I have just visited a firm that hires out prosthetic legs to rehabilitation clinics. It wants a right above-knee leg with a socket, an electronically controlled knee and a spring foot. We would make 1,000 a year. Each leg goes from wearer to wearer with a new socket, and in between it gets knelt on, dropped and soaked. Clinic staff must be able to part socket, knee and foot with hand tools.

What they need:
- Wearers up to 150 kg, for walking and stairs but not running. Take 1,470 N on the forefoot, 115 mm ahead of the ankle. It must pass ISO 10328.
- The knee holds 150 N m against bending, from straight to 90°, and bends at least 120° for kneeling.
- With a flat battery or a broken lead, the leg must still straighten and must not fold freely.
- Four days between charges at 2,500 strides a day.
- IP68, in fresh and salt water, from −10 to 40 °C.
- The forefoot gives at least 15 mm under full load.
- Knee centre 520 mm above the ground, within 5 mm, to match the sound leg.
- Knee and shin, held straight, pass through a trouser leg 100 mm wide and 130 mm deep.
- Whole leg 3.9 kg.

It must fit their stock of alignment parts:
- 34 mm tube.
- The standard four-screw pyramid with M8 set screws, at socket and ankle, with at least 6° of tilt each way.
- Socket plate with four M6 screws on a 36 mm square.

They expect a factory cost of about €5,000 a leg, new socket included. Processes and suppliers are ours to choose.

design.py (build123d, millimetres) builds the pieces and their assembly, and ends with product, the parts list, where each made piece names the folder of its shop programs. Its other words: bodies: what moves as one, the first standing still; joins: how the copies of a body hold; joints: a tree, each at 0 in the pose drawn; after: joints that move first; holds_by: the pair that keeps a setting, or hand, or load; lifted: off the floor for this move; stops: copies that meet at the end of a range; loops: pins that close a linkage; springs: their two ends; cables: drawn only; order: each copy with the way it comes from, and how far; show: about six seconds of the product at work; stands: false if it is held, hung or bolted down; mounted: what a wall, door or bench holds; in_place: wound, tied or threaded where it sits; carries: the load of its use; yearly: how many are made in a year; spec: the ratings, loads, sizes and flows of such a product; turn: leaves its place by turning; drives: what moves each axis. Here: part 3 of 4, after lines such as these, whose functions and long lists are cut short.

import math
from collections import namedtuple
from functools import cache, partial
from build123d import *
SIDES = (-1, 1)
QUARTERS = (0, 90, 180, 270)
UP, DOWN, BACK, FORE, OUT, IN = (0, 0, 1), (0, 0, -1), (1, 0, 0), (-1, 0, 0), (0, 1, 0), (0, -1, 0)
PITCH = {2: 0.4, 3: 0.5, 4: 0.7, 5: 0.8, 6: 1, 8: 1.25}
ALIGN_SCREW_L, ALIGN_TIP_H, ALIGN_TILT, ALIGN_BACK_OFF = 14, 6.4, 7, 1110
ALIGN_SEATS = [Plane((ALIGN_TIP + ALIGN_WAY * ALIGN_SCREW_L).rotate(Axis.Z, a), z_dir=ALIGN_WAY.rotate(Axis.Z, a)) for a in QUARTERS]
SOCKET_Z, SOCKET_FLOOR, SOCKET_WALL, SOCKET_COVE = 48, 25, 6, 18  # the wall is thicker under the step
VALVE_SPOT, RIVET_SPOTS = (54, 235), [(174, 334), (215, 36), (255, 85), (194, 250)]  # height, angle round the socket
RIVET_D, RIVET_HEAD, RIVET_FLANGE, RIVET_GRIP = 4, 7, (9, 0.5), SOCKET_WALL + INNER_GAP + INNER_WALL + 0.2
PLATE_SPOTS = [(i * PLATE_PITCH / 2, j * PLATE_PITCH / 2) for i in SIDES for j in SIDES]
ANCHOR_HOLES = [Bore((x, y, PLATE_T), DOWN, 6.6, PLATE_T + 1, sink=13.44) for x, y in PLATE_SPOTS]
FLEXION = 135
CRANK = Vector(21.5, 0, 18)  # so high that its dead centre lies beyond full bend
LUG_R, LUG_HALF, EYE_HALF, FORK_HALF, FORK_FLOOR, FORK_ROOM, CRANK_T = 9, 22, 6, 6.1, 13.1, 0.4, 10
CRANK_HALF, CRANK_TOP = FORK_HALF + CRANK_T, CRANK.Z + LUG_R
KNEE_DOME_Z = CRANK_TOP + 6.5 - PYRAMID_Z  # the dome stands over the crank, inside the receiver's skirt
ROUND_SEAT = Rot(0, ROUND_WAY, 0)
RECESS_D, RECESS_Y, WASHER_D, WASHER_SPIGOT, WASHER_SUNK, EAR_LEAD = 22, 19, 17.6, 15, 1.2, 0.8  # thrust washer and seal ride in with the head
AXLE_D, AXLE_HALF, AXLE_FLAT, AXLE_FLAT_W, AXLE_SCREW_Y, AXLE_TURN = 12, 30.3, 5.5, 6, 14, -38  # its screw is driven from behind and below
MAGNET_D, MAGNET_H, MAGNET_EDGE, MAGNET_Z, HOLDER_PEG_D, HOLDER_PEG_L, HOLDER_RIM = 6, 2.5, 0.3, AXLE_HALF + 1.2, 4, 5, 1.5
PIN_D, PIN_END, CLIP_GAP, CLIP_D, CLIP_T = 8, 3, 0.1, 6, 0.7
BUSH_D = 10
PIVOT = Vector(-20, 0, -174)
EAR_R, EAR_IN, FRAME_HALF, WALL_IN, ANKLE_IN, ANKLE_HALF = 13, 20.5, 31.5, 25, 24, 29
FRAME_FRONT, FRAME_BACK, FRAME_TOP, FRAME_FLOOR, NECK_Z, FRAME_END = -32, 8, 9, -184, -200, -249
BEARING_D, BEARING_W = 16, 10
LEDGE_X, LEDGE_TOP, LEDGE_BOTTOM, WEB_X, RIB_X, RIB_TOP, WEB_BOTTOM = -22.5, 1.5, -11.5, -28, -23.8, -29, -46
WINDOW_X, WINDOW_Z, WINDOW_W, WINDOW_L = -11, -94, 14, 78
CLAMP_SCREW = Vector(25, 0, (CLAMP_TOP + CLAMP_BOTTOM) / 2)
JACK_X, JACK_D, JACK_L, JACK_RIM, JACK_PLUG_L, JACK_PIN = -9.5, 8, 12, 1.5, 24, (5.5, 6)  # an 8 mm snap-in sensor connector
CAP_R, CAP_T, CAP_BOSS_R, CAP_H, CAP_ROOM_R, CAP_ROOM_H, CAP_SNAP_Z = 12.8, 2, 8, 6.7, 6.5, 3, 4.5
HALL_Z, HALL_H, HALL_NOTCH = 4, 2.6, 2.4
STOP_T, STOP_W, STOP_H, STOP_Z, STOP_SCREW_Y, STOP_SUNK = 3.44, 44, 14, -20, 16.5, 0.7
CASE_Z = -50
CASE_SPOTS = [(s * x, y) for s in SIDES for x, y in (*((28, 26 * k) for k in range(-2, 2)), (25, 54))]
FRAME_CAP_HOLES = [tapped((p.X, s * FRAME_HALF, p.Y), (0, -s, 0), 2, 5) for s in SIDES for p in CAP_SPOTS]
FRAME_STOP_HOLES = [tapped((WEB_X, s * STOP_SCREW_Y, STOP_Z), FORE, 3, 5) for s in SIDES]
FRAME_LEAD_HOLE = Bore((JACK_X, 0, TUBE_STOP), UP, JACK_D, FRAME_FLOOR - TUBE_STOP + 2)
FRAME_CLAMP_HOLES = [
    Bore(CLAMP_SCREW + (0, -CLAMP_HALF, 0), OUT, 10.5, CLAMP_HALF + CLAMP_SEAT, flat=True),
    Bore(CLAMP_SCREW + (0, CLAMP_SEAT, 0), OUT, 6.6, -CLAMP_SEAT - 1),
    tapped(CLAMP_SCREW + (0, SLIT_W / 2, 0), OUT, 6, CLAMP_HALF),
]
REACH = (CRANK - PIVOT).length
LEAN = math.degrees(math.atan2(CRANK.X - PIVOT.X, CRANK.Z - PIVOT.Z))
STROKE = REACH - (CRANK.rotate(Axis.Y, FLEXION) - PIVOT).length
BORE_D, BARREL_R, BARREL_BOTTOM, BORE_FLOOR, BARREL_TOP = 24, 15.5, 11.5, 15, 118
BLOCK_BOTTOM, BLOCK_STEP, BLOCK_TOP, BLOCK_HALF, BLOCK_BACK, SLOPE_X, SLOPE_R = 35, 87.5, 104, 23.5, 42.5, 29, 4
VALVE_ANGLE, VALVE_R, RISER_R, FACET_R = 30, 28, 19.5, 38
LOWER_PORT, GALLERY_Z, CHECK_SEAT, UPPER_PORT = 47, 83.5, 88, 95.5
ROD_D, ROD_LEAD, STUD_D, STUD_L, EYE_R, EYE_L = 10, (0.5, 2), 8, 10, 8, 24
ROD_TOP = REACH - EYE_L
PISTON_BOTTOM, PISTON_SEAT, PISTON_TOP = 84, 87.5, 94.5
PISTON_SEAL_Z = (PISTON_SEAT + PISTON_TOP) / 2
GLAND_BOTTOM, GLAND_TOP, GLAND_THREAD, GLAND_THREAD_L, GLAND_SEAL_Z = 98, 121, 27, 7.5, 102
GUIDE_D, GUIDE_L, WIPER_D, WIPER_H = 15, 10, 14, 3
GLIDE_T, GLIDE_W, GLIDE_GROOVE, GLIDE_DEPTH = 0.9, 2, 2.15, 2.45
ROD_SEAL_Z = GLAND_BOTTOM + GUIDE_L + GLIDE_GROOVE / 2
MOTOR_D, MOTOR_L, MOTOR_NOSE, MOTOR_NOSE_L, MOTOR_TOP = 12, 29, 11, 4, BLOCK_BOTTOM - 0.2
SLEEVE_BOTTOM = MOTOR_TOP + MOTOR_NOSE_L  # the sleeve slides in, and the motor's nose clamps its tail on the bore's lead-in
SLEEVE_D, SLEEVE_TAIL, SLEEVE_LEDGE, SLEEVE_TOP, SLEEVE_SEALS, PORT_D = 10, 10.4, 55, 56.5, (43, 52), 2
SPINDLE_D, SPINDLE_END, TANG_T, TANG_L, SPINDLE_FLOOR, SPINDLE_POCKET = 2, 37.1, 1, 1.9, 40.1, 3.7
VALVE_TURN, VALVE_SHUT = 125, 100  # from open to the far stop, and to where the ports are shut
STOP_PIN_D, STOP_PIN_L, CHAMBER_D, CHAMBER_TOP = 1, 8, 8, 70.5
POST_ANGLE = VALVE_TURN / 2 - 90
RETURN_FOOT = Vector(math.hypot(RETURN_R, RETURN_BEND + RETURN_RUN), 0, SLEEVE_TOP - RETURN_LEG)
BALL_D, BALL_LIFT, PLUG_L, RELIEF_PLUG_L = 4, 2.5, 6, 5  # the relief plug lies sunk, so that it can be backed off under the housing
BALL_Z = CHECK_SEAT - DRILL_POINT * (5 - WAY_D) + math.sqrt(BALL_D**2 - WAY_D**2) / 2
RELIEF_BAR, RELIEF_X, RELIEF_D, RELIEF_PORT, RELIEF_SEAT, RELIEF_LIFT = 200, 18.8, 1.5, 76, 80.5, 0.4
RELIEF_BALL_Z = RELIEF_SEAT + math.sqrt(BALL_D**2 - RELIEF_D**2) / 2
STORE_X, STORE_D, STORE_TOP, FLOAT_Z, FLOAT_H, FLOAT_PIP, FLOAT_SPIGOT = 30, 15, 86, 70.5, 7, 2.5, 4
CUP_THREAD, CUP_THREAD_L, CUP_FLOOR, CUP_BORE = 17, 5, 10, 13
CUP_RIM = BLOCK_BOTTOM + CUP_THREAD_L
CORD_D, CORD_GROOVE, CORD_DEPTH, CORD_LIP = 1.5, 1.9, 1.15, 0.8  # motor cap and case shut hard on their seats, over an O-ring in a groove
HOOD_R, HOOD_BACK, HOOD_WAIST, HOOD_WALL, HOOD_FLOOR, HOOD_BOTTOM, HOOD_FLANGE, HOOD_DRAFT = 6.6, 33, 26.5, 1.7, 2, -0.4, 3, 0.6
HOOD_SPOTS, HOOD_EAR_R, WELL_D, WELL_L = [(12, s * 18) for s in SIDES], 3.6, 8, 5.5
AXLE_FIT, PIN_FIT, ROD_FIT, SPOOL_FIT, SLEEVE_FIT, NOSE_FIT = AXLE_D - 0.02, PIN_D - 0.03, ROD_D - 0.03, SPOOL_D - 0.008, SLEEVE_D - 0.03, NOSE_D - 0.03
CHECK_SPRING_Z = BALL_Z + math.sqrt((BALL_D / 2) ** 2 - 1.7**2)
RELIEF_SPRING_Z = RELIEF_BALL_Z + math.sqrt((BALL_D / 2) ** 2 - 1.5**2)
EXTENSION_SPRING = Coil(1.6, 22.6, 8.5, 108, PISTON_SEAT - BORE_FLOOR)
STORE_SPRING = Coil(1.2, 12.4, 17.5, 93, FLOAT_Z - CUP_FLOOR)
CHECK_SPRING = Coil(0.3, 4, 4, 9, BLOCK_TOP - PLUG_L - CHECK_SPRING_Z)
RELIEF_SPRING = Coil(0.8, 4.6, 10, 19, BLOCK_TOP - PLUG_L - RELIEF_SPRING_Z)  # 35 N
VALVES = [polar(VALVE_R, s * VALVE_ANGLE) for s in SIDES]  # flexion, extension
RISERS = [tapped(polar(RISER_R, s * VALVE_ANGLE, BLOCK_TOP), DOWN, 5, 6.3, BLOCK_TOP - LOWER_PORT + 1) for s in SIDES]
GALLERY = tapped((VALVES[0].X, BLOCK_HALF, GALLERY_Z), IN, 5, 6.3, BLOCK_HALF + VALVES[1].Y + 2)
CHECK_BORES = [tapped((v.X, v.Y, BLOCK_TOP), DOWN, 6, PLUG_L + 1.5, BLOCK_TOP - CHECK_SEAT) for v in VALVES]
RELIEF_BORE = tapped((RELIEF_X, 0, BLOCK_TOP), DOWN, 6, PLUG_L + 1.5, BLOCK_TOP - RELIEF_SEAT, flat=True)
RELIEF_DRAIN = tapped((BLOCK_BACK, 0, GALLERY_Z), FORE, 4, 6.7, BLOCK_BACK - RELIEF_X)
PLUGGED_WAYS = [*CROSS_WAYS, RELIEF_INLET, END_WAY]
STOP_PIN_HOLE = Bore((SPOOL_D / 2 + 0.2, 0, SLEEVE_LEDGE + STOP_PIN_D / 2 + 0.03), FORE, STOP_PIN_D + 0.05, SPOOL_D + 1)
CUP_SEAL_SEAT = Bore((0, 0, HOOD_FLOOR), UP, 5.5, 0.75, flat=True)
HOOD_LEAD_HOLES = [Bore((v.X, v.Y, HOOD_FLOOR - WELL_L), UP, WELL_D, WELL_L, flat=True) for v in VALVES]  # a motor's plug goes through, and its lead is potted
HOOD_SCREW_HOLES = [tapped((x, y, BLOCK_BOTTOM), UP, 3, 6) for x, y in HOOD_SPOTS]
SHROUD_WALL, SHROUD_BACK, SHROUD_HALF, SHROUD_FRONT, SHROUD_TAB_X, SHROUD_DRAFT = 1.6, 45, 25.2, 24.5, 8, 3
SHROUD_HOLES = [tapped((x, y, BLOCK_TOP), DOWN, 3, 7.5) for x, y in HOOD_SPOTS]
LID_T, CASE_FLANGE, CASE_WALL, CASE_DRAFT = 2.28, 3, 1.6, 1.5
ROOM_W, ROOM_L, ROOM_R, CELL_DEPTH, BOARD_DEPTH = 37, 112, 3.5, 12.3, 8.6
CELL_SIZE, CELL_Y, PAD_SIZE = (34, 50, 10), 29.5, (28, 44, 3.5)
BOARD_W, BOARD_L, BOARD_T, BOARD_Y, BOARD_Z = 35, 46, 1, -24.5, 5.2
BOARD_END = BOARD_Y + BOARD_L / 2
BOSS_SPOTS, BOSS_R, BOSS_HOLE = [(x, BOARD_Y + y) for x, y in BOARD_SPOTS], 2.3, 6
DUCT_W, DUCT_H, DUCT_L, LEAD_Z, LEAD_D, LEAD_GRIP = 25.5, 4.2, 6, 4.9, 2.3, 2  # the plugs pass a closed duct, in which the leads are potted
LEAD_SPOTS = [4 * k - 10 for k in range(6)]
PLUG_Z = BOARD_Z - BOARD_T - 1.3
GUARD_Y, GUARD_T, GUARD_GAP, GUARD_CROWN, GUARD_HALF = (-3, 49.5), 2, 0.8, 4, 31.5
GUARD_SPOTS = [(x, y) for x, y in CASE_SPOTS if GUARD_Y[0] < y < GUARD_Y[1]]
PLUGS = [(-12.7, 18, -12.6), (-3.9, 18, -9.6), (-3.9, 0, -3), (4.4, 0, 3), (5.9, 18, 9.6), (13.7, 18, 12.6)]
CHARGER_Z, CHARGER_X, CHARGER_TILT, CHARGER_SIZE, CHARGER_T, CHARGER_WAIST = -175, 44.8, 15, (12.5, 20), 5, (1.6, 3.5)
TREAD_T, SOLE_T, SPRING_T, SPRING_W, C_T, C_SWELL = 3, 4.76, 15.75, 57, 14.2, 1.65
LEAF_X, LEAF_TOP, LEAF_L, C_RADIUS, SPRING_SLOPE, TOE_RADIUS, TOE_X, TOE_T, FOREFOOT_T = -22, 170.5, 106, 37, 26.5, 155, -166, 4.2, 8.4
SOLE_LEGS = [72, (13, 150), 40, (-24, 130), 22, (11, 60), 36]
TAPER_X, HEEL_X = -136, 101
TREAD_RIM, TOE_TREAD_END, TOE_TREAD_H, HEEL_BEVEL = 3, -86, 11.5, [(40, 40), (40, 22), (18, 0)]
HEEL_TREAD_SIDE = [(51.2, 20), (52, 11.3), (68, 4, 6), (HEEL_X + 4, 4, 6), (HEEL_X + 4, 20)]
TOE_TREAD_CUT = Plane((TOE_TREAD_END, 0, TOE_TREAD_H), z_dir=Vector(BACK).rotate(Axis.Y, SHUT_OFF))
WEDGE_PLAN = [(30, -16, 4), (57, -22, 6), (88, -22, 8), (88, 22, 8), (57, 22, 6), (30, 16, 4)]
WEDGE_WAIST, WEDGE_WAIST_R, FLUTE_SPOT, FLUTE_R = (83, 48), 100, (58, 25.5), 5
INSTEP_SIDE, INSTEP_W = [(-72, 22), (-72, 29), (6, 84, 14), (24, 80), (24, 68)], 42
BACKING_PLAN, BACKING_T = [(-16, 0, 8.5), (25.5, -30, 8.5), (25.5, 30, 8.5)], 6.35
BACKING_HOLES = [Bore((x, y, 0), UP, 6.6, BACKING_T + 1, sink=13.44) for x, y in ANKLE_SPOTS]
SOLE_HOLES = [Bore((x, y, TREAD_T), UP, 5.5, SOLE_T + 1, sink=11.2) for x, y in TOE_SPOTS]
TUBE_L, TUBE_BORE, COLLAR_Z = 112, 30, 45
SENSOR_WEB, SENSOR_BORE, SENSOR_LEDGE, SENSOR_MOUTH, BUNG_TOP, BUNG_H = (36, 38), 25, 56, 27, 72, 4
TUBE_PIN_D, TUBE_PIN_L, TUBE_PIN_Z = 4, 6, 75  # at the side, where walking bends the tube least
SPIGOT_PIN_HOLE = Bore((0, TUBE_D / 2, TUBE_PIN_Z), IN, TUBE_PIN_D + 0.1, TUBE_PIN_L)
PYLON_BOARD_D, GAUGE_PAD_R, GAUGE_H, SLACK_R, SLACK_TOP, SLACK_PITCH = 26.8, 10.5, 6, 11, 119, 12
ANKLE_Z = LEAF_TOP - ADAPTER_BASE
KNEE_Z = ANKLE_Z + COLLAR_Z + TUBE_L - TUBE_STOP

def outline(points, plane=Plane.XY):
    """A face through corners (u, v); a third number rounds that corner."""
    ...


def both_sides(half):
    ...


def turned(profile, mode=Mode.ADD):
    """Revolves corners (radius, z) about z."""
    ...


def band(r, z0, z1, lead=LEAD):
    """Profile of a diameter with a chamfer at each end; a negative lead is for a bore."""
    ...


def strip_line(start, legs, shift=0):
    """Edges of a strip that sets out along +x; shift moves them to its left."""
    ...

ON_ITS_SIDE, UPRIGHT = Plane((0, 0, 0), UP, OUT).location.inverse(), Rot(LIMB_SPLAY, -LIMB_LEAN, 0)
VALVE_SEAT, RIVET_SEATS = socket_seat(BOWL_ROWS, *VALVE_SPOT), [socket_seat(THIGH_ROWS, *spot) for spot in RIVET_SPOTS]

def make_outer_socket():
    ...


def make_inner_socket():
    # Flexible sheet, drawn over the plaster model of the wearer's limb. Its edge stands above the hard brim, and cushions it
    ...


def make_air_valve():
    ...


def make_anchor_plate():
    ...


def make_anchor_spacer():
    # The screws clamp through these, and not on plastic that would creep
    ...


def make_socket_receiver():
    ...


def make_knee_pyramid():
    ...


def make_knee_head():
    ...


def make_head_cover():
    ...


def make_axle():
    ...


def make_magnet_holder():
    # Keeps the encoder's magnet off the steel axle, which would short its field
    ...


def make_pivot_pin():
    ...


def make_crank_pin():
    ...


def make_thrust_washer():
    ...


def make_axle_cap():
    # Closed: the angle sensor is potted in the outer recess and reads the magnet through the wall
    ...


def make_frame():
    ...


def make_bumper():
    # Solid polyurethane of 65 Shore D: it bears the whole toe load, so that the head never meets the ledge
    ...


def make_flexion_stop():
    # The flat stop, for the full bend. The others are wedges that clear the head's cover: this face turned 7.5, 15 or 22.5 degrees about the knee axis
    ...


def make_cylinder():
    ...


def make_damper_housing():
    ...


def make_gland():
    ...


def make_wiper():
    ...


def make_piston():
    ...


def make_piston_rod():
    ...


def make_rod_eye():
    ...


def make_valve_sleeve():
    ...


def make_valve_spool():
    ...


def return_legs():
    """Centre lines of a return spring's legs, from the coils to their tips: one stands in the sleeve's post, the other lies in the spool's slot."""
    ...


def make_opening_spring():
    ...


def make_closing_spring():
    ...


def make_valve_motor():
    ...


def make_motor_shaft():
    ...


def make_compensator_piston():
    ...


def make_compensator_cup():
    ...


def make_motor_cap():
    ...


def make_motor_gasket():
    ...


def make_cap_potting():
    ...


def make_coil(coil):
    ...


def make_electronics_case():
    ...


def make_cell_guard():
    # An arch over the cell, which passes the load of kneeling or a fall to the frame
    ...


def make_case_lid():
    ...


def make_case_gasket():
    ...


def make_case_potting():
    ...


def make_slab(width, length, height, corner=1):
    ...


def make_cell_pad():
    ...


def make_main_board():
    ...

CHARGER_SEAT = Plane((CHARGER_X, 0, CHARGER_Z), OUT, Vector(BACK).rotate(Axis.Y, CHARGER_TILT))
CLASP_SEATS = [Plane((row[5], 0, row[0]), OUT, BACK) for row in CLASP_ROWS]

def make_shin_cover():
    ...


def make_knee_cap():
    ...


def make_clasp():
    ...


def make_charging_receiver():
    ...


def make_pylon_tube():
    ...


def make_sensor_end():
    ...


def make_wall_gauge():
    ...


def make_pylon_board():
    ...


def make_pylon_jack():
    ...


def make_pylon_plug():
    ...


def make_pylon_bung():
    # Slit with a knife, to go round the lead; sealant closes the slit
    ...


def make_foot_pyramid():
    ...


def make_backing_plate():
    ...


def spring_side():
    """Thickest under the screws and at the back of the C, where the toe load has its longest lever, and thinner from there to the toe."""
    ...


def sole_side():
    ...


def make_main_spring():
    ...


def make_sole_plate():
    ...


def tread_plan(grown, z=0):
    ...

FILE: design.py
def make_toe_tread():
    with BuildPart() as p:
        extrude(tread_plan(TREAD_RIM), TOE_TREAD_H)
        fillet(p.edges().group_by(Axis.Z)[0], 2.5)
        extrude(tread_plan(0.1, TREAD_T), TOE_TREAD_H, mode=Mode.SUBTRACT)
        split(bisect_by=TOE_TREAD_CUT, keep=Keep.BOTTOM)
    return p.part


def above_sole():
    """The side view of all that lies over the sole plate's underside."""
    under = strip_line((TOE_X, TREAD_T + SOLE_T / 2), SOLE_LEGS, -SOLE_T / 2)
    end = under[-1] @ 1
    return Plane.XZ * Face(Wire([*under, *Wire.make_polygon([end, (end.X, 40), (TOE_X, 40), under[0] @ 0], close=False).edges()]))


def heel_pocket():
    with BuildPart() as p:
        extrude(tread_plan(0.1), 30)
        extrude(above_sole(), SPRING_W, both=True, mode=Mode.INTERSECT)
    return p.part


def make_heel_tread():
    with BuildPart() as p:
        extrude(tread_plan(TREAD_RIM), 30)
        extrude(outline(HEEL_TREAD_SIDE, Plane.XZ), SPRING_W, both=True, mode=Mode.INTERSECT)
        extrude(outline(both_sides(HEEL_BEVEL), Plane.YZ), 2 * HEEL_X, both=True, mode=Mode.INTERSECT)
        add(heel_pocket(), mode=Mode.SUBTRACT)
    return p.part


def make_heel_wedge():
    with BuildPart() as p:
        extrude(outline(WEDGE_PLAN), LEAF_TOP - 2 * C_RADIUS + SPRING_T / 2)
        for side in (spring_side(), sole_side()):
            extrude(side, SPRING_W, both=True, mode=Mode.SUBTRACT)
        add(p.solids().sort_by(SortBy.VOLUME)[-1], mode=Mode.REPLACE)
        with BuildSketch(Plane.XZ):  # hollow back
            with Locations((WEDGE_WAIST[0] + WEDGE_WAIST_R, WEDGE_WAIST[1])):
                Circle(WEDGE_WAIST_R)
        extrude(amount=SPRING_W, both=True, mode=Mode.SUBTRACT)
        with BuildSketch():
            with Locations(*[(FLUTE_SPOT[0], s * FLUTE_SPOT[1]) for s in SIDES]):
                Circle(FLUTE_R)
        extrude(amount=LEAF_TOP, mode=Mode.SUBTRACT)
    return p.part


def make_instep_pad():
    with BuildPart() as p:
        extrude(outline(INSTEP_SIDE, Plane.XZ), INSTEP_W / 2, both=True)
        extrude(spring_side(), SPRING_W, both=True, mode=Mode.SUBTRACT)
    return p.part


# ======== Standard parts
def make_magnet():
    # Its poles lie across the disc, so that its field turns with the axle
    with BuildPart() as p:
        turned([(0, 0), *band(MAGNET_D / 2, 0, MAGNET_H, MAGNET_EDGE), (0, MAGNET_H)])
    return p.part


def make_ring(bore, outside, height):
    with BuildPart() as p:
        with BuildSketch():
            Circle(outside / 2)
            if bore:
                Circle(bore / 2, mode=Mode.SUBTRACT)
        extrude(amount=height)
    return p.part


def make_o_ring(bore, cord):
    with BuildPart() as p:
        Torus((bore + cord) / 2, cord / 2)
    return p.part


def make_rivet():
    # Its thin flat head lies on the limb's side, and it is closed outside.
    r, head, flange, under = RIVET_D / 2, RIVET_HEAD / 2, RIVET_FLANGE[0] / 2, -RIVET_GRIP - RIVET_FLANGE[1]
    with BuildPart() as p:
        turned([(0, 2.4), (head, 2.4, 2.3), (head, 0), (r, 0), (r, -RIVET_GRIP), (flange, -RIVET_GRIP), (flange, under, 0.4), (0, under)])
    return p.part


def make_ball():
    with BuildPart() as p:
        Sphere(BALL_D / 2)
    return p.part


def make_clip():
    with BuildPart() as p:
        add(make_ring(CLIP_D, 2 * CLIP_D, CLIP_T))
        extrude(outline([(0, -2.6), (CLIP_D, -2.6), (CLIP_D, 2.6), (0, 2.6)]), CLIP_T, mode=Mode.SUBTRACT)
    return p.part


def make_screw(kind, d, length):
    r, tip = d / 2, min(0.12 * d, 0.6)
    cap = {2: 1.9, 3: 2.75, 6: 5}.get(d, 0)
    head, key = {
        "cap": ([(r, 0), (cap, 0), (cap, d, 0.1 * d), (0, d)], {2: 1.5, 3: 2.5, 6: 5}),
        "button": ([(r, 0), (0.95 * d, 0), (0.95 * d, 0.12 * d), (0.45 * d, 0.55 * d), (0, 0.55 * d)], {3: 2}),
        "countersunk": ([(r, -0.62 * d), (1.12 * d, 0), (0, 0)], {3: 2, 5: 3, 6: 4}),
        "pan": ([(r, 0), (0.95 * d, 0), (0.95 * d, 0.8 * d, 0.3 * d), (0, 0.8 * d)], {2.2: 1.5}),
        "set": ([(r, 0), (0, 0)], {4: 2, 5: 2.5, 6: 3, 8: 4}),
    }[kind]
    with BuildPart() as p:
        turned([(0, -length), (r - tip, -length), (r, tip - length), *head])
        with BuildSketch(Plane.XY.offset(head[-1][1])):
            RegularPolygon(key[d] / 2, 6, major_radius=False)
        extrude(amount=-0.4 * d, mode=Mode.SUBTRACT)
    return p.part


# ======== Places
ANKLE, KNEE = Pos(0, 0, ANKLE_Z), Pos(0, 0, KNEE_Z)
DOME, SOCKET = KNEE * Pos(0, 0, KNEE_DOME_Z), KNEE * Pos(0, 0, SOCKET_Z)
DAMPER = KNEE * Pos(PIVOT) * Rot(0, LEAN, 0)
STORE = DAMPER * Pos(STORE_X, 0, 0)
VALVE_PLACES = [DAMPER * Pos(v) * Rot(0, 0, s * VALVE_ANGLE) for s, v in zip(SIDES, VALVES)]
SPOOL_PLACES = [VALVE_PLACES[0] * Rot(0, 0, VALVE_TURN), VALVE_PLACES[1]]  # at rest, flexion is on its safety notch and extension open
POST_PLACES = [place * Rot(0, 0, POST_ANGLE) for place in VALVE_PLACES]
RELIEF = DAMPER * Pos(RELIEF_X, 0, 0)
LID = KNEE * Plane((FRAME_FRONT, 0, CASE_Z), IN, FORE).location
CASE = LID * Pos(0, 0, LID_T)
PINS, JACK = [KNEE * Pos(CRANK), KNEE * Pos(PIVOT)], KNEE * Pos(FRAME_LEAD_HOLE.at)
SIDEWAYS = [Plane((0, 0, 0), (-s, 0, 0), (0, s, 0)).location for s in SIDES]  # z runs out to that side, y up
ALONG_Y, FLIP = Rot(-90, 0, 0), Rot(180, 0, 0)


def up(z):
    return Pos(0, 0, z)


def mouth(hole):
    return Plane(hole.at, z_dir=-Vector(hole.along)).location


if __name__ == "__main__":
    align_screw, plug_5, bush = make_screw("set", 8, ALIGN_SCREW_L), make_screw("set", 5, 5), make_ring(PIN_D, BUSH_D, 2 * EYE_HALF)
    assembly = Compound(children=[
        SOCKET * ON_ITS_SIDE.inverse() * make_outer_socket(),  # Outer socket-1
        SOCKET * UPRIGHT.inverse() * make_inner_socket(),  # Inner socket-1
        SOCKET * VALVE_SEAT.location * make_air_valve(),  # Air valve-1
        *[SOCKET * seat.location * make_rivet() for seat in RIVET_SEATS],  # Socket rivet

        SOCKET * up(SOCKET_FLOOR) * make_anchor_plate(),  # Anchor plate-1
        *[SOCKET * Pos(x, y) * make_anchor_spacer() for x, y in PLATE_SPOTS],  # Anchor spacer
        DOME * make_socket_receiver(),  # Socket receiver-1
        *[SOCKET * up(SOCKET_FLOOR) * mouth(h) * make_screw("countersunk", 6, 45) for h in ANCHOR_HOLES],  # Anchor screw
        *[place * seat.location * align_screw for place in (DOME, ANKLE) for seat in ALIGN_SEATS],  # Alignment screw
        DOME * make_knee_pyramid(),  # Knee pyramid-1
        KNEE * make_knee_head(),  # Knee head-1
        KNEE * ROUND_SEAT * make_head_cover(),  # Head cover-1
        KNEE * Rot(0, AXLE_TURN, 0) * ALONG_Y * make_axle(),  # Axle-1
        KNEE * Rot(0, AXLE_TURN, 0) * Pos(0, AXLE_SCREW_Y, -AXLE_FLAT - 12) * FLIP * make_screw("set", 5, 12),  # Axle screw-1
        KNEE * ALONG_Y * make_magnet_holder(),  # Magnet holder-1
        KNEE * ALONG_Y * up(MAGNET_Z) * make_magnet(),  # Magnet-1
        KNEE * make_frame(),  # Frame-1
        JACK * make_pylon_jack(),  # Pylon jack-1
        JACK * make_pylon_plug(),  # Pylon plug-1
        *[KNEE * side * up(EAR_IN) * make_ring(AXLE_D + 0.02, BEARING_D, BEARING_W) for side in SIDEWAYS],  # Needle bearing
        *[KNEE * side * up(RECESS_Y) * make_thrust_washer() for side in SIDEWAYS],  # Thrust washer
        *[KNEE * side * up((RECESS_Y + EAR_IN) / 2) * make_o_ring(17, 1.8) for side in SIDEWAYS],  # Axle seal
        *[KNEE * side * up(FRAME_HALF) * make_axle_cap() for side in SIDEWAYS],  # Axle cap
        *[KNEE * mouth(h) * up(CAP_T) * make_screw("cap", 2, 6) for h in FRAME_CAP_HOLES],  # Axle cap screw
        KNEE * SIDEWAYS[1] * up(FRAME_HALF + HALL_Z) * make_ring(0, 2 * CAP_ROOM_R - 0.1, HALL_H),  # Angle sensor-1
        KNEE * up(LEDGE_TOP) * make_bumper(),  # Bumper-1
        KNEE * Plane((WEB_X, 0, STOP_Z), OUT, BACK).location * make_flexion_stop(),  # Flexion stop-1
        *[KNEE * mouth(h) * up(STOP_T - STOP_SUNK) * make_screw("countersunk", 3, 6) for h in FRAME_STOP_HOLES],  # Stop screw
        PINS[0] * ALONG_Y * make_crank_pin(),  # Crank pin-1
        PINS[1] * ALONG_Y * make_pivot_pin(),  # Pivot pin-1
        *[place * Pos(0, s * (lugs + CLIP_GAP + CLIP_T / 2) - CLIP_T / 2, 0) * ALONG_Y * Rot(0, 0, a) * make_clip() for place, lugs, a in zip(PINS, (CRANK_HALF, LUG_HALF), (180, 0)) for s in SIDES],  # Pin clip
        *[PINS[0] * side * up(FORK_HALF) * make_ring(PIN_D, BUSH_D, CRANK_T) for side in SIDEWAYS],  # Crank bush
        *[place * ALONG_Y * up(-EYE_HALF) * bush for place in PINS],  # Pivot bush
        DAMPER * make_cylinder(),  # Cylinder-1
        DAMPER * make_gland(),  # Gland-1
        DAMPER * up(GLAND_BOTTOM) * make_ring(ROD_D + 0.02, GUIDE_D, GUIDE_L),  # Rod guide-1
        DAMPER * up(ROD_SEAL_Z) * make_o_ring(11.5, 1.8),  # Rod seal-1
        DAMPER * up(ROD_SEAL_Z - GLIDE_W / 2) * make_ring(ROD_FIT, ROD_D + 2 * GLIDE_T, GLIDE_W),  # Rod glide ring-1
        DAMPER * up(GLAND_TOP - WIPER_H) * make_wiper(),  # Wiper-1
        DAMPER * up(PISTON_SEAL_Z) * make_o_ring(19, 1.8),  # Bore seal-1
        DAMPER * up(PISTON_SEAL_Z - GLIDE_W / 2) * make_ring(BORE_D - 2 * GLIDE_T, BORE_D, GLIDE_W),  # Piston glide ring-1
        DAMPER * up(GLAND_SEAL_Z) * make_o_ring(22, 1.5),  # Gland seal-1
        DAMPER * make_piston(),  # Piston-1
        DAMPER * make_piston_rod(),  # Piston rod-1
        DAMPER * up(REACH) * make_rod_eye(),  # Rod eye-1
        DAMPER * up(BORE_FLOOR) * make_coil(EXTENSION_SPRING),  # Extension spring-1
        *[place * make_valve_sleeve() for place in VALVE_PLACES],  # Valve sleeve
        *[place * up(SLEEVE_SEALS[0]) * make_o_ring(8, 1) for place in VALVE_PLACES],  # Sleeve seal
        *[place * up(SLEEVE_SEALS[1]) * make_o_ring(7, 1) for place in VALVE_PLACES],  # Nose seal
        *[place * make_valve_spool() for place in SPOOL_PLACES],  # Valve spool
        *[place * up(STOP_PIN_HOLE.at[2]) * Rot(0, 90, 0) * up(-STOP_PIN_L / 2) * make_ring(0, STOP_PIN_D, STOP_PIN_L) for place in SPOOL_PLACES],  # Stop pin
        POST_PLACES[0] * make_closing_spring(),  # Closing spring-1
        POST_PLACES[1] * make_opening_spring(),  # Opening spring-1
        *[place * up(SPINDLE_FLOOR + 0.5) * make_o_ring(SPINDLE_D, 1) for place in VALVE_PLACES],  # Spool seal
        *[place * make_valve_motor() for place in VALVE_PLACES],  # Valve motor
        *[place * make_motor_shaft() for place in SPOOL_PLACES],  # Motor shaft
        *[place * up(BALL_Z) * make_ball() for place in VALVE_PLACES],  # Check ball
        *[place * up(CHECK_SPRING_Z) * make_coil(CHECK_SPRING) for place in VALVE_PLACES],  # Check spring
        *[DAMPER * mouth(h) * make_screw("set", 6, PLUG_L) for h in CHECK_BORES],  # Check plug
        RELIEF * up(RELIEF_BALL_Z) * make_ball(),  # Relief ball-1
        RELIEF * up(RELIEF_SPRING_Z) * make_coil(RELIEF_SPRING),  # Relief spring-1
        DAMPER * mouth(RELIEF_BORE) * up(RELIEF_PLUG_L - PLUG_L) * make_screw("set", 6, RELIEF_PLUG_L),  # Relief plug-1
        DAMPER * mouth(RELIEF_DRAIN) * make_screw("set", 4, 3),  # Drain plug-1
        *[DAMPER * mouth(h) * plug_5 for h in RISERS],  # Riser plug
        DAMPER * mouth(GALLERY) * plug_5,  # Fill plug-1
        *[DAMPER * mouth(h) * make_screw("set", 4, 4) for h in PLUGGED_WAYS],  # Cross plug
        STORE * make_compensator_piston(),  # Compensator piston-1
        STORE * up(FLOAT_Z + FLOAT_H / 2) * make_o_ring(11.5, 2),  # Compensator seal-1
        STORE * up(CUP_FLOOR) * make_coil(STORE_SPRING),  # Compensator spring-1
        STORE * make_compensator_cup(),  # Compensator cup-1
        DAMPER * up(-CORD_DEPTH / 2) * make_motor_gasket(),  # Motor gasket-1
        STORE * up(HOOD_FLOOR + CUP_SEAL_SEAT.depth / 2) * make_o_ring(3, 1),  # Screw seal-1
        DAMPER * make_motor_cap(),  # Motor cap-1
        *[DAMPER * Pos(h.at) * make_cap_potting() for h in HOOD_LEAD_HOLES],  # Cap potting
        STORE * up(HOOD_BOTTOM) * FLIP * make_screw("button", 3, 8),  # Motor cap screw-1
        *[DAMPER * mouth(h) * up(HOOD_FLANGE) * make_screw("cap", 3, 8) for h in HOOD_SCREW_HOLES],  # Cap ear screw
        DAMPER * make_damper_housing(),  # Damper housing-1
        *[DAMPER * mouth(h) * up(SHROUD_WALL) * make_screw("button", 3, 8) for h in SHROUD_HOLES],  # Housing screw
        DAMPER * Plane((-LUG_R, 0, BARREL_BOTTOM / 2), OUT, FORE).location * make_slab(8, 9, 1.2),  # Moment gauge-1
        LID * make_case_lid(),  # Case lid-1
        CASE * up(CORD_DEPTH / 2) * make_case_gasket(),  # Case gasket-1
        CASE * make_electronics_case(),  # Electronics case-1
        CASE * make_cell_guard(),  # Cell guard-1
        *[CASE * Pos(x, y, CASE_FLANGE + GUARD_T * ((x, y) in GUARD_SPOTS)) * make_screw("button", 3, 12) for x, y in CASE_SPOTS],  # Case screw
        CASE * make_case_potting(),  # Case potting-1
        CASE * Pos(0, CELL_Y, CELL_DEPTH - CELL_SIZE[2]) * make_slab(*CELL_SIZE, 2),  # Cell-1
        CASE * Pos(0, CELL_Y) * make_cell_pad(),  # Cell pad-1
        CASE * Pos(0, BOARD_Y, BOARD_Z) * Rot(0, 180, 0) * make_main_board(),  # Main board-1
        *[CASE * Pos(x, y, BOARD_Z - BOARD_T) * FLIP * make_screw("pan", 2.2, 6.5) for x, y in BOSS_SPOTS],  # Board screw
        CASE * Pos(0, BOARD_Y + 14, BOARD_DEPTH) * FLIP * make_ring(0, 8, 2.1),  # Vibrator-1
        KNEE * make_shin_cover(),  # Shin cover-1
        KNEE * make_knee_cap(),  # Knee cap-1
        *[KNEE * seat.location * make_clasp() for seat in CLASP_SEATS],  # Clasp
        KNEE * CHARGER_SEAT.location * make_charging_receiver(),  # Charging receiver-1
        KNEE * mouth(FRAME_CLAMP_HOLES[1]) * make_screw("cap", 6, 16),  # Clamp screw-1
        ANKLE * up(COLLAR_Z) * make_pylon_tube(),  # Pylon tube-1
        ANKLE * make_sensor_end(),  # Sensor end-1
        ANKLE * mouth(SPIGOT_PIN_HOLE) * up(-TUBE_PIN_L - 0.1) * make_ring(0, TUBE_PIN_D, TUBE_PIN_L),  # Tube pin-1
        *[ANKLE * Rot(0, 0, a) * make_wall_gauge() for a in QUARTERS],  # Pylon gauge
        ANKLE * up(SENSOR_LEDGE) * make_pylon_board(),  # Pylon board-1
        ANKLE * up(BUNG_TOP - BUNG_H) * make_pylon_bung(),  # Pylon bung-1
        ANKLE * make_foot_pyramid(),  # Foot pyramid-1
        make_main_spring(),  # Main spring-1
        up(LEAF_TOP - SPRING_T - BACKING_T) * make_backing_plate(),  # Backing plate-1
        *[up(LEAF_TOP - SPRING_T - BACKING_T) * mouth(h) * make_screw("countersunk", 6, 30) for h in BACKING_HOLES],  # Ankle screw
        make_sole_plate(),  # Sole plate-1
        *[mouth(h) * make_screw("countersunk", 5, 12) for h in SOLE_HOLES],  # Toe screw
        make_heel_wedge(),  # Heel wedge-1
        make_heel_tread(),  # Heel tread-1
        make_toe_tread(),  # Toe tread-1
        make_instep_pad(),  # Instep pad-1
    ])


# ======== The product
def at(place, x=0, y=0, z=0):
    return [round(v, 3) for v in (place * Pos(x, y, z)).position]


def way(place, direction=UP):
    return [round(v, 6) for v in ((place * Pos(direction)).position - place.position).normalized()]


def copies(name, last, first=1):
    return [f"{name}-{k}" for k in range(first, last + 1)]


def thread(male, d, z0, z1, pitch=0, x=0):
    return {"male": male, "d": d, "pitch": pitch or PITCH[d], "from": [x, 0, z0], "to": [x, 0, z1]}


THREADS = {
    "Cylinder": [thread(False, GLAND_THREAD, BARREL_TOP, BARREL_TOP - GLAND_THREAD_L, 1), thread(False, CUP_THREAD, BLOCK_BOTTOM, BLOCK_BOTTOM + CUP_THREAD_L, 1, STORE_X)],
    "Gland": [thread(True, GLAND_THREAD, BARREL_TOP, BARREL_TOP - GLAND_THREAD_L, 1)],
    "Compensator cup": [thread(True, CUP_THREAD, BLOCK_BOTTOM, BLOCK_BOTTOM + CUP_THREAD_L, 1)],
    "Piston rod": [thread(True, STUD_D, PISTON_TOP, PISTON_TOP - STUD_L), thread(True, STUD_D, ROD_TOP, ROD_TOP + STUD_L)],
    "Piston": [thread(False, STUD_D, PISTON_TOP, PISTON_BOTTOM)],
    "Rod eye": [thread(False, STUD_D, -EYE_L, STUD_L - EYE_L)],
}


def made(material, finish, *names, **more):
    return {name: {"folder": name.lower().replace(" ", "_"), "material": material, "finish": finish, **more, **({"threads": THREADS[name]} if name in THREADS else {})} for name in names}


def unit(name, finish, grams, **more):
    return {"bought": name, "finish": finish, "grams": grams, **more}


def put(names, source=None, travel=30):
    return {"put": [names] if isinstance(names, str) else names, **({"from": list(source), "travel": travel} if source else {})}


def lead(d, *stations, colour="black"):
    return {"d": d, "finish": f"{colour} rubber", "through": [[body, at(place, *point), way(place, heading)] for body, place, point, heading in stations]}


def from_case(k):
    """From its plug on the main board out through place k in the duct, counted from the outer side."""
    x, (plug, back, lane), edge = LEAD_SPOTS[k], PLUGS[k], BOARD_Y - BOARD_L / 2
    z = 1.2 if k in (0, 5) else PLUG_Z  # the outer leads lie over the board's screws
    points = [*[((plug + lane) / 2, edge + back, PLUG_Z)] * bool(back), (lane, edge + 2 * bool(back), z), (x, -ROOM_L / 2, LEAD_Z), (x, -ROOM_L / 2 - DUCT_L - 1, LEAD_Z)]
    return [("shin", CASE, point, IN) for point in points]


def motor_lead(k, s):
    return lead(LEAD_D, *from_case(k), ("shin", KNEE, (-30, s * 14, -134), (0.7, s * 0.55, -1)), ("shin", KNEE, (-15, s * 18.3, -149), (1, 0, -0.9)),
                ("shin", KNEE, (-6.5, s * 18, -164), (0, -s * 0.35, -1)), ("cylinder", DAMPER, (11, s * 10.5, -3.5), (0, -s * 0.2, -1)),
                ("cylinder", DAMPER, (17.7, s * 11.8, -10.8), (1, s * 0.3, 0)),
                *[("cylinder", VALVE_PLACES[s > 0], (0, 0, z), UP) for z in (HOOD_FLOOR - WELL_L, MOTOR_TOP - MOTOR_L)])


def bent(angle):
    """The knee at this angle, and the compensator pushed back by the oil that the rod displaces."""
    stroke = REACH - (CRANK.rotate(Axis.Y, angle) - PIVOT).length
    return {"knee": angle, "compensator": round(stroke * (ROD_D / STORE_D) ** 2, 1)}


RISE, SINK = way(DAMPER), way(DAMPER, DOWN)
GEARMOTOR = "coreless DC gear motor 12 mm, 3.7 V 1.5 W, 35:1 in two stages, with encoder and slotted shaft"
ALIGNERS = [(f"{link} screw {k + 1}", link, place * seat.location) for link, place in (("socket", DOME), ("pylon", ANKLE)) for k, seat in enumerate(ALIGN_SEATS)]
THROTTLES = [(1, "flexion"), (2, "extension")]
RETURNS, RETURN_TIP = ["Closing spring-1", "Opening spring-1"], return_legs()[1] @ 1

product = {
    "name": "Above-knee prosthetic leg with microprocessor knee and spring foot",
    "yearly": 1000,
    "pieces": {
        **made("PETG", "glossy black paint", "Outer socket"),
        **made("LDPE", "#30343f plastic", "Inner socket"),
        **made("titanium grade 2", "titanium", "Anchor spacer", "Backing plate"),
        **made("stainless steel 420", "stainless steel", "Knee pyramid", "Sensor end", "Foot pyramid"),
        **made("aluminium 7075-T6", "#5d5f62 anodised", "Socket receiver", "Knee head"),
        **made("aluminium 6061-T6", "#8f917c anodised", "Cylinder"),
        **made("aluminium 6061-T6", "black anodised", "Axle cap"),
        **made("aluminium 6061-T6", "aluminium", "Gland", "Compensator cup", "Clasp", "Magnet holder", "Cell guard"),
        **made("aluminium 7075-T6", "aluminium", "Piston"),
        **made("aluminium 7075-T6", "black anodised", "Frame", "Anchor plate"),
        **made("aluminium 7075-T6", "#cfc9b4 anodised", "Pylon tube"),
        **made("aluminium 7075-T6", "#212121 paint", "Main spring", "Sole plate"),
        **made("aluminium 5052-H32", "aluminium", "Case lid"),
        **made("stainless steel 420", "stainless steel", "Pivot pin", "Crank pin", "Piston rod", "Rod eye", "Valve sleeve", "Valve spool"),
        **made("bearing steel 100Cr6", "steel", "Axle"),
        **made("spring steel", "steel", "Extension spring", "Compensator spring", "Check spring", "Relief spring", "Closing spring", "Opening spring"),
        **made("acetal (POM)", "black plastic", "Thrust washer", "Flexion stop", "Compensator piston"),
        **made("PC-ABS", "black plastic", "Electronics case"),
        **made("ASA", "#303134 plastic", "Head cover", "Damper housing"),
        **made("PA6-GF30", "black plastic", "Motor cap"),
        **made("TPU", "#242527 plastic", "Shin cover", "Knee cap"),
        **made("TPU", "black plastic", "Bumper"),
        **made("rubber EPDM", "black rubber", "Pylon bung"),
        **made("rubber NR", "black rubber", "Toe tread", "Heel tread"),
        **made("foam", "#454345 plastic", "Heel wedge", "Instep pad", "Cell pad"),  # all closed-cell
        **made("FR4", "green plastic", "Main board", "Pylon board"),
        "Air valve": unit("one-way socket air valve, 12 mm stem", "black plastic", 4),
        "Socket rivet": unit("stainless rivet with flat head, 4 mm, shank 12 long before it is set", "stainless steel", 1.3, set=True),
        "Needle bearing": unit("full-complement drawn-cup needle bearing HN1210, zinc-nickel plated cup, greased", "zinc steel", 5.3),
        "Pivot bush": unit("PTFE-lined wrapped bush 8x10x12", "bronze", 2.5),
        "Crank bush": unit("PTFE-lined wrapped bush 8x10x10", "bronze", 2),
        "Rod guide": unit("sintered bronze bush 10x15x10", "bronze", 6.5),
        "Rod glide ring": unit("filled PTFE rod seal ring for a 10 mm rod, 400 bar, ISO 7425-2", "#6b5a3c plastic", 0.2, material="PTFE"),
        "Piston glide ring": unit("filled PTFE piston seal ring for a 24 mm bore, 400 bar, ISO 7425-1", "#6b5a3c plastic", 0.4, material="PTFE", flexible=True),  # stretched on over a cone
        "Wiper": unit("low-friction rod wiper seal 10x14x3", "black rubber", 0.3, material="rubber NBR"),
        "Case gasket": unit("EPDM O-ring, 94 mm inside, 1.5 mm cord", "black rubber", 0.6, material="rubber EPDM"),
        "Motor gasket": unit("NBR O-ring, 34.5 mm inside, 1.5 mm cord", "black rubber", 0.25, material="rubber NBR"),
        "Case potting": unit("polyurethane potting resin, non-sag, 0.5 ml", "black plastic", 0.7),
        "Cap potting": unit("polyurethane potting resin, non-sag, 0.25 ml", "black plastic", 0.35),
        "Pylon jack": unit("8 mm snap-in sensor connector, 4 poles, IP68, panel socket with lead", "black plastic", 2),
        "Pylon plug": unit("8 mm snap-in sensor connector, 4 poles, IP68, moulded plug with lead", "black plastic", 4),
        "Valve motor": unit(GEARMOTOR, "steel", 17, threads=[{"male": True, "d": MOTOR_NOSE, "pitch": 0.5, "from": [0, 0, MOTOR_TOP], "to": [0, 0, SLEEVE_BOTTOM]}]),
        "Motor shaft": unit(GEARMOTOR, "steel", 0.3),
        "Angle sensor": unit("potted Hall angle sensor 3.3 V, 12 bit, I2C", "black plastic", 1.5),
        "Magnet": unit("diametrically magnetised neodymium disc magnet 6 x 2.5, N35H, nickel plated", "steel", 0.5),
        "Moment gauge": unit("potted strain gauge bridge 1 kOhm 3.3 V, with thermistor", "#b9812e plastic", 0.2),
        "Pylon gauge": unit("foil strain gauge half bridge 1 kOhm 3.3 V", "#b9812e plastic", 0.1),
        "Cell": unit("lithium-ion cell 103450, 3.7 V 2000 mAh, with protection and thermistor 10k B3435", "#3a66b0 plastic", 39),
        "Vibrator": unit("coin vibration motor 8 mm, 3 V 0.2 W", "steel", 0.7),
        "Charging receiver": unit("potted inductive charging receiver 5 V 2.5 W with holding magnet", "#2e2f32 plastic", 12),
        **{name: {"bought": size, "finish": "stainless steel"} for name, size in {
            "Anchor screw": "ISO10642 M6x45", "Housing screw": "ISO7380 M3x8", "Alignment screw": "ISO4026 M8x14", "Axle screw": "ISO4026 M5x12",
            "Axle cap screw": "ISO4762 M2x6", "Stop screw": "ISO10642 M3x6", "Pin clip": "DIN6799 6", "Check ball": "BALL 4", "Check plug": "ISO4026 M6x6",
            "Riser plug": "ISO4026 M5x5", "Fill plug": "ISO4026 M5x5", "Cross plug": "ISO4026 M4x4", "Motor cap screw": "ISO7380 M3x8",
            "Relief ball": "BALL 4", "Relief plug": "ISO4026 M6x5", "Drain plug": "ISO4026 M4x3", "Stop pin": "ISO2338 1x8",
            "Case screw": "ISO7380 M3x12", "Board screw": "TAPPING 2.2x6.5", "Clamp screw": "ISO4762 M6x16", "Ankle screw": "ISO10642 M6x30",
            "Toe screw": "ISO10642 M5x12", "Cap ear screw": "ISO4762 M3x8", "Tube pin": "ISO2338 4x6"}.items()},
        # The static rings of gland and sleeves are 90 Shore A, and need no back-up rings in their 0.03 mm gaps; the others are 70 Shore A
        **{name: {"bought": f"ORING {size}", "material": "rubber NBR"} for name, size in {
            "Axle seal": "17x1.8", "Rod seal": "11.5x1.8", "Bore seal": "19x1.8", "Gland seal": "22x1.5", "Sleeve seal": "8x1", "Nose seal": "7x1", "Spool seal": "2x1",
            "Compensator seal": "11.5x2", "Screw seal": "3x1"}.items()},
    },
    "bodies": {
        "head": ["Knee head-1", "Head cover-1", "Knee pyramid-1", "Axle-1", "Axle screw-1", "Magnet holder-1", "Magnet-1", "Crank pin-1", *copies("Pin clip", 2), *copies("Crank bush", 2),
                 *copies("Thrust washer", 2), *copies("Axle seal", 2)],
        "socket": ["Outer socket-1", "Inner socket-1", "Air valve-1", *copies("Socket rivet", len(RIVET_SPOTS)), "Anchor plate-1", *copies("Anchor spacer", 4),
                   "Socket receiver-1", *copies("Anchor screw", 4)],
        "shin": ["Frame-1", "Pylon jack-1", "Pylon plug-1", *copies("Needle bearing", 2), *copies("Axle cap", 2), *copies("Axle cap screw", 6),
                 "Angle sensor-1", "Bumper-1", "Flexion stop-1", *copies("Stop screw", 2), "Pivot pin-1", *copies("Pin clip", 4, 3), "Case lid-1", "Case gasket-1",
                 "Electronics case-1", "Cell guard-1", *copies("Case screw", len(CASE_SPOTS)), "Case potting-1", "Cell-1", "Cell pad-1", "Main board-1", *copies("Board screw", 4), "Vibrator-1",
                 "Shin cover-1", "Knee cap-1", *copies("Clasp", 2), "Charging receiver-1", "Clamp screw-1"],
        "cylinder": ["Cylinder-1", "Pivot bush-2", "Gland-1", "Rod guide-1", "Rod seal-1", "Rod glide ring-1", "Wiper-1", "Gland seal-1", "Extension spring-1", *copies("Valve sleeve", 2),
                     *copies("Sleeve seal", 2), *copies("Nose seal", 2), *copies("Spool seal", 2), "Closing spring-1", "Opening spring-1", "Relief spring-1", "Relief plug-1", "Drain plug-1",
                     *copies("Valve motor", 2), *copies("Check spring", 2), *copies("Check plug", 2), *copies("Riser plug", 2),
                     "Fill plug-1", *copies("Cross plug", len(PLUGGED_WAYS)), "Compensator spring-1", "Compensator cup-1", "Motor gasket-1", "Screw seal-1", "Motor cap-1",
                     *copies("Cap potting", 2), *copies("Cap ear screw", 2), "Motor cap screw-1", "Moment gauge-1", "Damper housing-1", *copies("Housing screw", 2)],
        "rod": ["Piston rod-1", "Piston-1", "Bore seal-1", "Piston glide ring-1", "Rod eye-1", "Pivot bush-1"],
        **{f"{name} spool": [f"Valve spool-{k}", f"Stop pin-{k}", f"Motor shaft-{k}"] for k, name in THROTTLES},
        **{f"{name} ball": [f"Check ball-{k}"] for k, name in THROTTLES},
        "relief ball": ["Relief ball-1"],
        "compensator": ["Compensator piston-1", "Compensator seal-1"],
        "pylon": ["Pylon tube-1", "Sensor end-1", "Tube pin-1", *copies("Pylon gauge", 4), "Pylon board-1", "Pylon bung-1"],
        "foot": ["Foot pyramid-1", "Main spring-1", "Backing plate-1", *copies("Ankle screw", 3), "Sole plate-1", *copies("Toe screw", 2), "Heel wedge-1", "Heel tread-1", "Toe tread-1", "Instep pad-1"],
        **{name: [f"Alignment screw-{k + 1}"] for k, (name, _, _) in enumerate(ALIGNERS)},
    },

    "joins": [
        *[[name, "Outer socket-1", "stake"] for name in copies("Socket rivet", len(RIVET_SPOTS))], ["Air valve-1", "Outer socket-1", "glue"], ["Air valve-1", "Inner socket-1", "press"],
        *[[name, "Outer socket-1", "glue"] for name in ("Anchor plate-1", *copies("Anchor spacer", 4))],  # the anchor is bedded in epoxy
        *[[name, "Knee head-1", "press"] for name in ("Knee pyramid-1", *copies("Crank bush", 2), *copies("Thrust washer", 2))],
        ["Head cover-1", "Knee head-1", "glue"],
        *[[name, "Magnet holder-1", "glue"] for name in ("Axle-1", "Magnet-1")],
        ["Angle sensor-1", "Axle cap-2", "glue"],  # potted in, with its lead
        *[[name, "Frame-1", "glue"] for name in copies("Axle cap", 2)],  # flange sealant
        *[[name, "Frame-1", "press"] for name in ("Bumper-1", *copies("Needle bearing", 2))],
        ["Pylon jack-1", "Frame-1", "glue"], ["Pylon plug-1", "Pylon jack-1", "snap"],
        *[[f"Pin clip-{k + 1}", ("Crank pin-1", "Pivot pin-1")[k // 2], "snap"] for k in range(4)],
        ["Pivot bush-2", "Cylinder-1", "press"],
        *[[name, "Cylinder-1", "glue"] for name in ("Fill plug-1", "Relief plug-1", "Drain plug-1", *copies("Cross plug", len(PLUGGED_WAYS)), *copies("Riser plug", 2), *copies("Check plug", 2))],  # thread sealant
        *[[f"Stop pin-{k}", f"Valve spool-{k}", "glue"] for k, _ in THROTTLES], *[[name, "Cylinder-1", "glue"] for name in copies("Valve sleeve", 2)],  # retaining compound
        # Medium thread locker, as on every screw into metal
        *[[name, "Piston rod-1", "glue"] for name in ("Piston-1", "Rod eye-1")], ["Axle screw-1", "Knee head-1", "glue"],
        *[[name, "Cylinder-1", "glue"] for name in ("Gland-1", "Compensator cup-1", *copies("Valve motor", 2))],
        *[[name, "Motor cap-1", "glue"] for name in copies("Cap potting", 2)],
        ["Pivot bush-1", "Rod eye-1", "press"], ["Rod guide-1", "Gland-1", "press"], ["Wiper-1", "Gland-1", "press"], ["Moment gauge-1", "Cylinder-1", "glue"],
        *[[name, "Electronics case-1", "glue"] for name in ("Case potting-1", "Vibrator-1")],
        ["Cell pad-1", "Case lid-1", "glue"],  # self-adhesive
        ["Shin cover-1", "Frame-1", "snap"], *[["Knee cap-1", name, "snap"] for name in copies("Axle cap", 2)],
        *[[name, "Shin cover-1", "snap"] for name in ("Charging receiver-1", *copies("Clasp", 2))],
        *[[name, "Pylon tube-1", "press"] for name in ("Sensor end-1", "Tube pin-1")],
        *[[name, "Sensor end-1", "glue"] for name in ("Pylon board-1", "Pylon bung-1", *copies("Pylon gauge", 4))],
        *[[name, "Sole plate-1", "glue"] for name in ("Heel wedge-1", "Heel tread-1", "Toe tread-1")],
        *[[name, "Main spring-1", "glue"] for name in ("Heel wedge-1", "Instep pad-1")],
    ],
    "joints": [
        # With its four screws backed off, a receiver only rests on its dome; drawn tight, they lock it.
        # It can be set in tilt and lean only: loose, it turns too, but tightening squares it to the flanks again
        {"name": "socket alignment", "type": "ball", "on": "head", "moves": "socket", "at": at(DOME), "axis": UP, "after": {name: ALIGN_BACK_OFF for name, _, _ in ALIGNERS[:4]},
         "range": {"tilt": [-ALIGN_TILT, ALIGN_TILT], "lean": [-ALIGN_TILT, ALIGN_TILT], "turn": [-ALIGN_TILT, ALIGN_TILT]}, "holds_by": ["Alignment screw-1", "Knee pyramid-1"]},
        # The wearer's hip swings the knee; the damper only brakes it, and its spring helps it straight.
        # The damper shortens all the way to full bend, and up to the relief pressure holds 150 N m from straight to 105 degrees.
        {"name": "knee", "type": "hinge", "on": "head", "moves": "shin", "at": at(KNEE), "axis": IN, "range": [0, FLEXION], "holds_by": "load", "lifted": True},
        {"name": "damper pivot", "type": "hinge", "on": "shin", "moves": "cylinder", "at": at(DAMPER), "axis": OUT, "range": [-6, 4]},
        {"name": "piston", "type": "slide", "on": "cylinder", "moves": "rod", "at": at(DAMPER, z=PISTON_TOP), "axis": SINK, "range": [0, round(STROKE + 0.1, 1)]},
        # From rest, its motor shuts the extension valve; the flexion valve is shut 25 degrees from rest, and opens beyond that.
        # Shut, it lets the bent knee sink 0.3 degrees a second under 150 N m.
        *[{"name": f"{name} valve", "type": "hinge", "on": "cylinder", "moves": f"{name} spool", "at": at(VALVE_PLACES[k - 1], z=LOWER_PORT), "axis": axis, "range": [0, VALVE_TURN]}
          for (k, name), axis in zip(THROTTLES, (SINK, RISE))],
        *[{"name": f"{name} check", "type": "slide", "on": "cylinder", "moves": f"{name} ball", "at": at(VALVE_PLACES[k - 1], z=BALL_Z), "axis": RISE, "range": [0, BALL_LIFT], "holds_by": "load"}
          for k, name in THROTTLES],
        {"name": "relief", "type": "slide", "on": "cylinder", "moves": "relief ball", "at": at(RELIEF, z=RELIEF_BALL_Z), "axis": RISE, "range": [0, RELIEF_LIFT], "holds_by": "load"},
        {"name": "compensator", "type": "slide", "on": "cylinder", "moves": "compensator", "at": at(STORE, z=FLOAT_Z), "axis": SINK,
         "range": [FLOAT_Z + FLOAT_H + FLOAT_PIP - STORE_TOP, FLOAT_Z - CUP_RIM], "holds_by": "load"},
        # The loosened clamp has no stop; the fitter uses some 15 degrees each way, and the pylon's lead bears a turn
        {"name": "toe-out", "type": "hinge", "on": "shin", "moves": "pylon", "at": at(KNEE, z=CLAMP_SCREW.Z), "axis": DOWN, "holds_by": ["Frame-1", "Pylon tube-1"]},
        *[{"name": name, "type": "screw", "on": link, "moves": name, "at": at(place), "axis": way(place), "pitch": PITCH[8], "range": [0, ALIGN_BACK_OFF]} for name, link, place in ALIGNERS],
        {"name": "foot alignment", "type": "ball", "on": "pylon", "moves": "foot", "at": at(ANKLE), "axis": DOWN, "after": {name: ALIGN_BACK_OFF for name, _, _ in ALIGNERS[4:]},
         "range": {"tilt": [-ALIGN_TILT, ALIGN_TILT], "lean": [-ALIGN_TILT, ALIGN_TILT], "turn": [-ALIGN_TILT, ALIGN_TILT]}, "holds_by": ["Alignment screw-5", "Foot pyramid-1"], "lifted": True},
    ],
    "loops": [{"between": ["rod", "head"], "at": at(PINS[0]), "axis": OUT}],
    "stops": [
        {"joint": "knee", "at": 0, "between": ["Knee head-1", "Bumper-1"]},
        {"joint": "knee", "at": FLEXION, "between": ["Knee head-1", "Flexion stop-1"]},
        {"joint": "compensator", "at": FLOAT_Z + FLOAT_H + FLOAT_PIP - STORE_TOP, "between": ["Compensator piston-1", "Cylinder-1"]},
        {"joint": "compensator", "at": FLOAT_Z - CUP_RIM, "between": ["Compensator piston-1", "Compensator cup-1"]},
        *[{"joint": f"{name} check", "at": 0, "between": [f"Check ball-{k}", "Cylinder-1"]} for k, name in THROTTLES],
        {"joint": "relief", "at": 0, "between": ["Relief ball-1", "Cylinder-1"]},
        *[{"joint": f"{name} valve", "at": end, "between": [f"Stop pin-{k}", f"Valve sleeve-{k}"]} for k, name in THROTTLES for end in (0, VALVE_TURN)],
    ],
    "springs": [
        {"copy": "Extension spring-1", "from": ["cylinder", at(DAMPER, z=BORE_FLOOR)], "to": ["rod", at(DAMPER, z=PISTON_SEAT)]},
        {"copy": "Compensator spring-1", "from": ["cylinder", at(STORE, z=CUP_FLOOR)], "to": ["compensator", at(STORE, z=FLOAT_Z)]},
        *[{"copy": f"Check spring-{k}", "from": [f"{name} ball", at(VALVE_PLACES[k - 1], z=CHECK_SPRING_Z)], "to": ["cylinder", at(VALVE_PLACES[k - 1], z=BLOCK_TOP - PLUG_L)]} for k, name in THROTTLES],
        {"copy": "Relief spring-1", "from": ["relief ball", at(RELIEF, z=RELIEF_SPRING_Z)], "to": ["cylinder", at(RELIEF, z=BLOCK_TOP - PLUG_L)]},
        # These take up the play of gears and slot, and without current turn the spools home through the gears.
        *[{"copy": RETURNS[k - 1], "from": ["cylinder", at(POST_PLACES[k - 1], *RETURN_FOOT)], "to": [f"{name} spool", at(POST_PLACES[k - 1], RETURN_TIP.X, s * RETURN_TIP.Y, RETURN_TIP.Z)]}
          for (k, name), s in zip(THROTTLES, SIDES)],
    ],
    # 1.1 mN m at 0.39 A, times 35 at 80%, is 30 N mm; the spring and seal take 20 at rest and 28 for the moments of swing.
    # Standing and sitting need no current. Off its rest a valve is held by 0.36 A at 45% duty, 0.16 A from the cell: both valves, for 0.6 s in each
    # of 2,500 strides, take 135 mAh a day, and board and sensors 200, so that the cell lasts five days with a sixth to spare.
    "drives": [{"joint": f"{name} valve", "by": [f"Valve motor-{k}", f"Motor shaft-{k}"], "rated": 0.03, "peak": 0.06, "speed": 1200, "brake": False} for k, name in THROTTLES],
    # Supply: VBAT, the cell on J2 through fuse F1, 3.7 V, 2 A peak. +3V3, regulator U4, 0.1 A, for the logic. +3V3_SW, regulator U8, 25 mA,
    # for the sensors, on only while the leg moves. +5V, the charging receiver, 0.3 A, two cores to J8 and charger U5.
    # Valve motors, 0.8 A at their peak: one bridge of U2 each, their encoders to U1, by a six-core lead each to J1 (flexion) and J4 (extension).
    # Moment gauge with the damper's thermistor: converter U6, five cores to J6. Angle sensor and pylon board: I2C, four cores each to J5 and J7.
    # Cell: thermistor, and two wires each for plus and minus, to J2, whose contacts bear 1 A each; by the thermistor U5 charges only from 3 to 44 C. U1 reads its voltage through R9 and R10, and the charger's state. Vibrator: Q2, two wires to J3.
    # There is no stop button. At a reset by the watchdog, a flat cell or a broken lead the motors lose their current, and the springs open the
    # extension valve and turn the flexion valve to its safety notch: the knee straightens from any angle, and bends only against a high
    # resistance, some 30 degrees a second under 50 N m. The encoders count from these stops at each waking.
    "cables": [
        lead(LEAD_D, *from_case(0), ("shin", KNEE, (-29.5, 17, -120), (1, 0.6, 0)), ("shin", KNEE, (-22, 21, -110), UP), ("shin", KNEE, (-14, 22.5, -88), (0.2, 0.2, 1)),
             ("shin", KNEE, (WINDOW_X, 34, -60), (0.1, 0.2, 1)), *[("shin", KNEE, (0, FRAME_HALF + HALL_Z + HALL_H / 2, z), UP) for z in (-15, -CAP_ROOM_R)]),
        motor_lead(1, 1),
        lead(LEAD_D, *from_case(2), ("shin", KNEE, (-36.2, 2, -157.5), DOWN), ("cylinder", DAMPER, (-LUG_R - 1.2, 2, BARREL_BOTTOM / 2 - 1), (1, 0, -0.3))),
        lead(LEAD_D, *from_case(3), ("shin", KNEE, (-31.5, -11.5, -140), (0.6, -0.7, -1)), ("shin", KNEE, (-17, -17.7, -153), (1, 0, -0.9)),
             ("shin", KNEE, (-9.8, -14.5, -166.5), (0, 0.7, -1)), ("shin", JACK, (0, -1.5, JACK_L), (0, 0.4, -1))),
        # Three loose turns lie in the tube, so that the pylon comes well clear of its clamp before it is unplugged
        lead(LEAD_D, ("shin", JACK, (0, 0, -JACK_RIM - JACK_PLUG_L), DOWN),
             *[("pylon", ANKLE * Rot(0, 0, 270 + 90 * k), (SLACK_R, 0, SLACK_TOP - k * SLACK_PITCH / 4), (0, 2 * math.pi * SLACK_R, -SLACK_PITCH)) for k in range(12)],
             ("pylon", ANKLE, (0, 0, BUNG_TOP + 1), DOWN), ("pylon", ANKLE, (0, 0, SENSOR_LEDGE + BOARD_T), DOWN)),
        motor_lead(4, -1),
        lead(LEAD_D, *from_case(5), ("shin", KNEE, (-35.5, -12, -150), (0.15, 0, -1)), ("shin", KNEE, (-29, -13, -185), (0.25, 0, -1)),
             ("shin", KNEE, (-19.5, -16, -205), (1, -0.7, -0.8)), ("shin", KNEE, (0, -24, -210), BACK), ("shin", KNEE, (20, -16, -203), (1, 0.7, 0.9)),
             ("shin", KNEE * CHARGER_SEAT.location, (-4, -15, -CHARGER_T), (0.3, 0, 1))),
        *[lead(0.9, ("shin", CASE, (x, CELL_Y - CELL_SIZE[1] / 2, PLUG_Z), IN), ("shin", CASE, (x, BOARD_END, PLUG_Z), IN), colour=colour)
          for x, colour in ((3, "red"), (4, "red"), (5, "yellow"), (6, "black"), (7, "black"))],
        *[lead(0.6, ("shin", CASE, (x + 4, BOARD_Y + 17.9, 6.5), OUT), ("shin", CASE, (x + 2, BOARD_END + 1, 6.5), OUT), ("shin", CASE, (x + 1, BOARD_END + 3, 4.5), DOWN),
               ("shin", CASE, (x, BOARD_END, PLUG_Z), IN), colour=colour) for x, colour in ((-3.5, "red"), (-4.5, "blue"))],
        *[lead(0.6, ("pylon", ANKLE * Rot(0, 0, a), (SENSOR_BORE / 2 - 0.5, 0, SENSOR_WEB[1] + 6), FORE), ("pylon", ANKLE * Rot(0, 0, a), (GAUGE_PAD_R, 0, SENSOR_LEDGE), UP)) for a in QUARTERS],
    ],
    # Each lead comes with its unit, and is plugged into the main board before the case is shut
    "order": [
        {"group": "gland", "steps": [put("Gland-1"), put("Rod seal-1", SINK), put("Rod glide ring-1", SINK), put("Rod guide-1", SINK), put("Wiper-1", RISE), put("Gland seal-1", SINK)]},
        {"group": "eye", "steps": [put("Rod eye-1"), put("Pivot bush-1", OUT)]},
        {"group": "rod", "steps": [put("Piston-1"), put("Bore seal-1", SINK), put("Piston glide ring-1", SINK), put("Piston rod-1", RISE), put("@gland", RISE, 80), put("@eye", RISE)]},
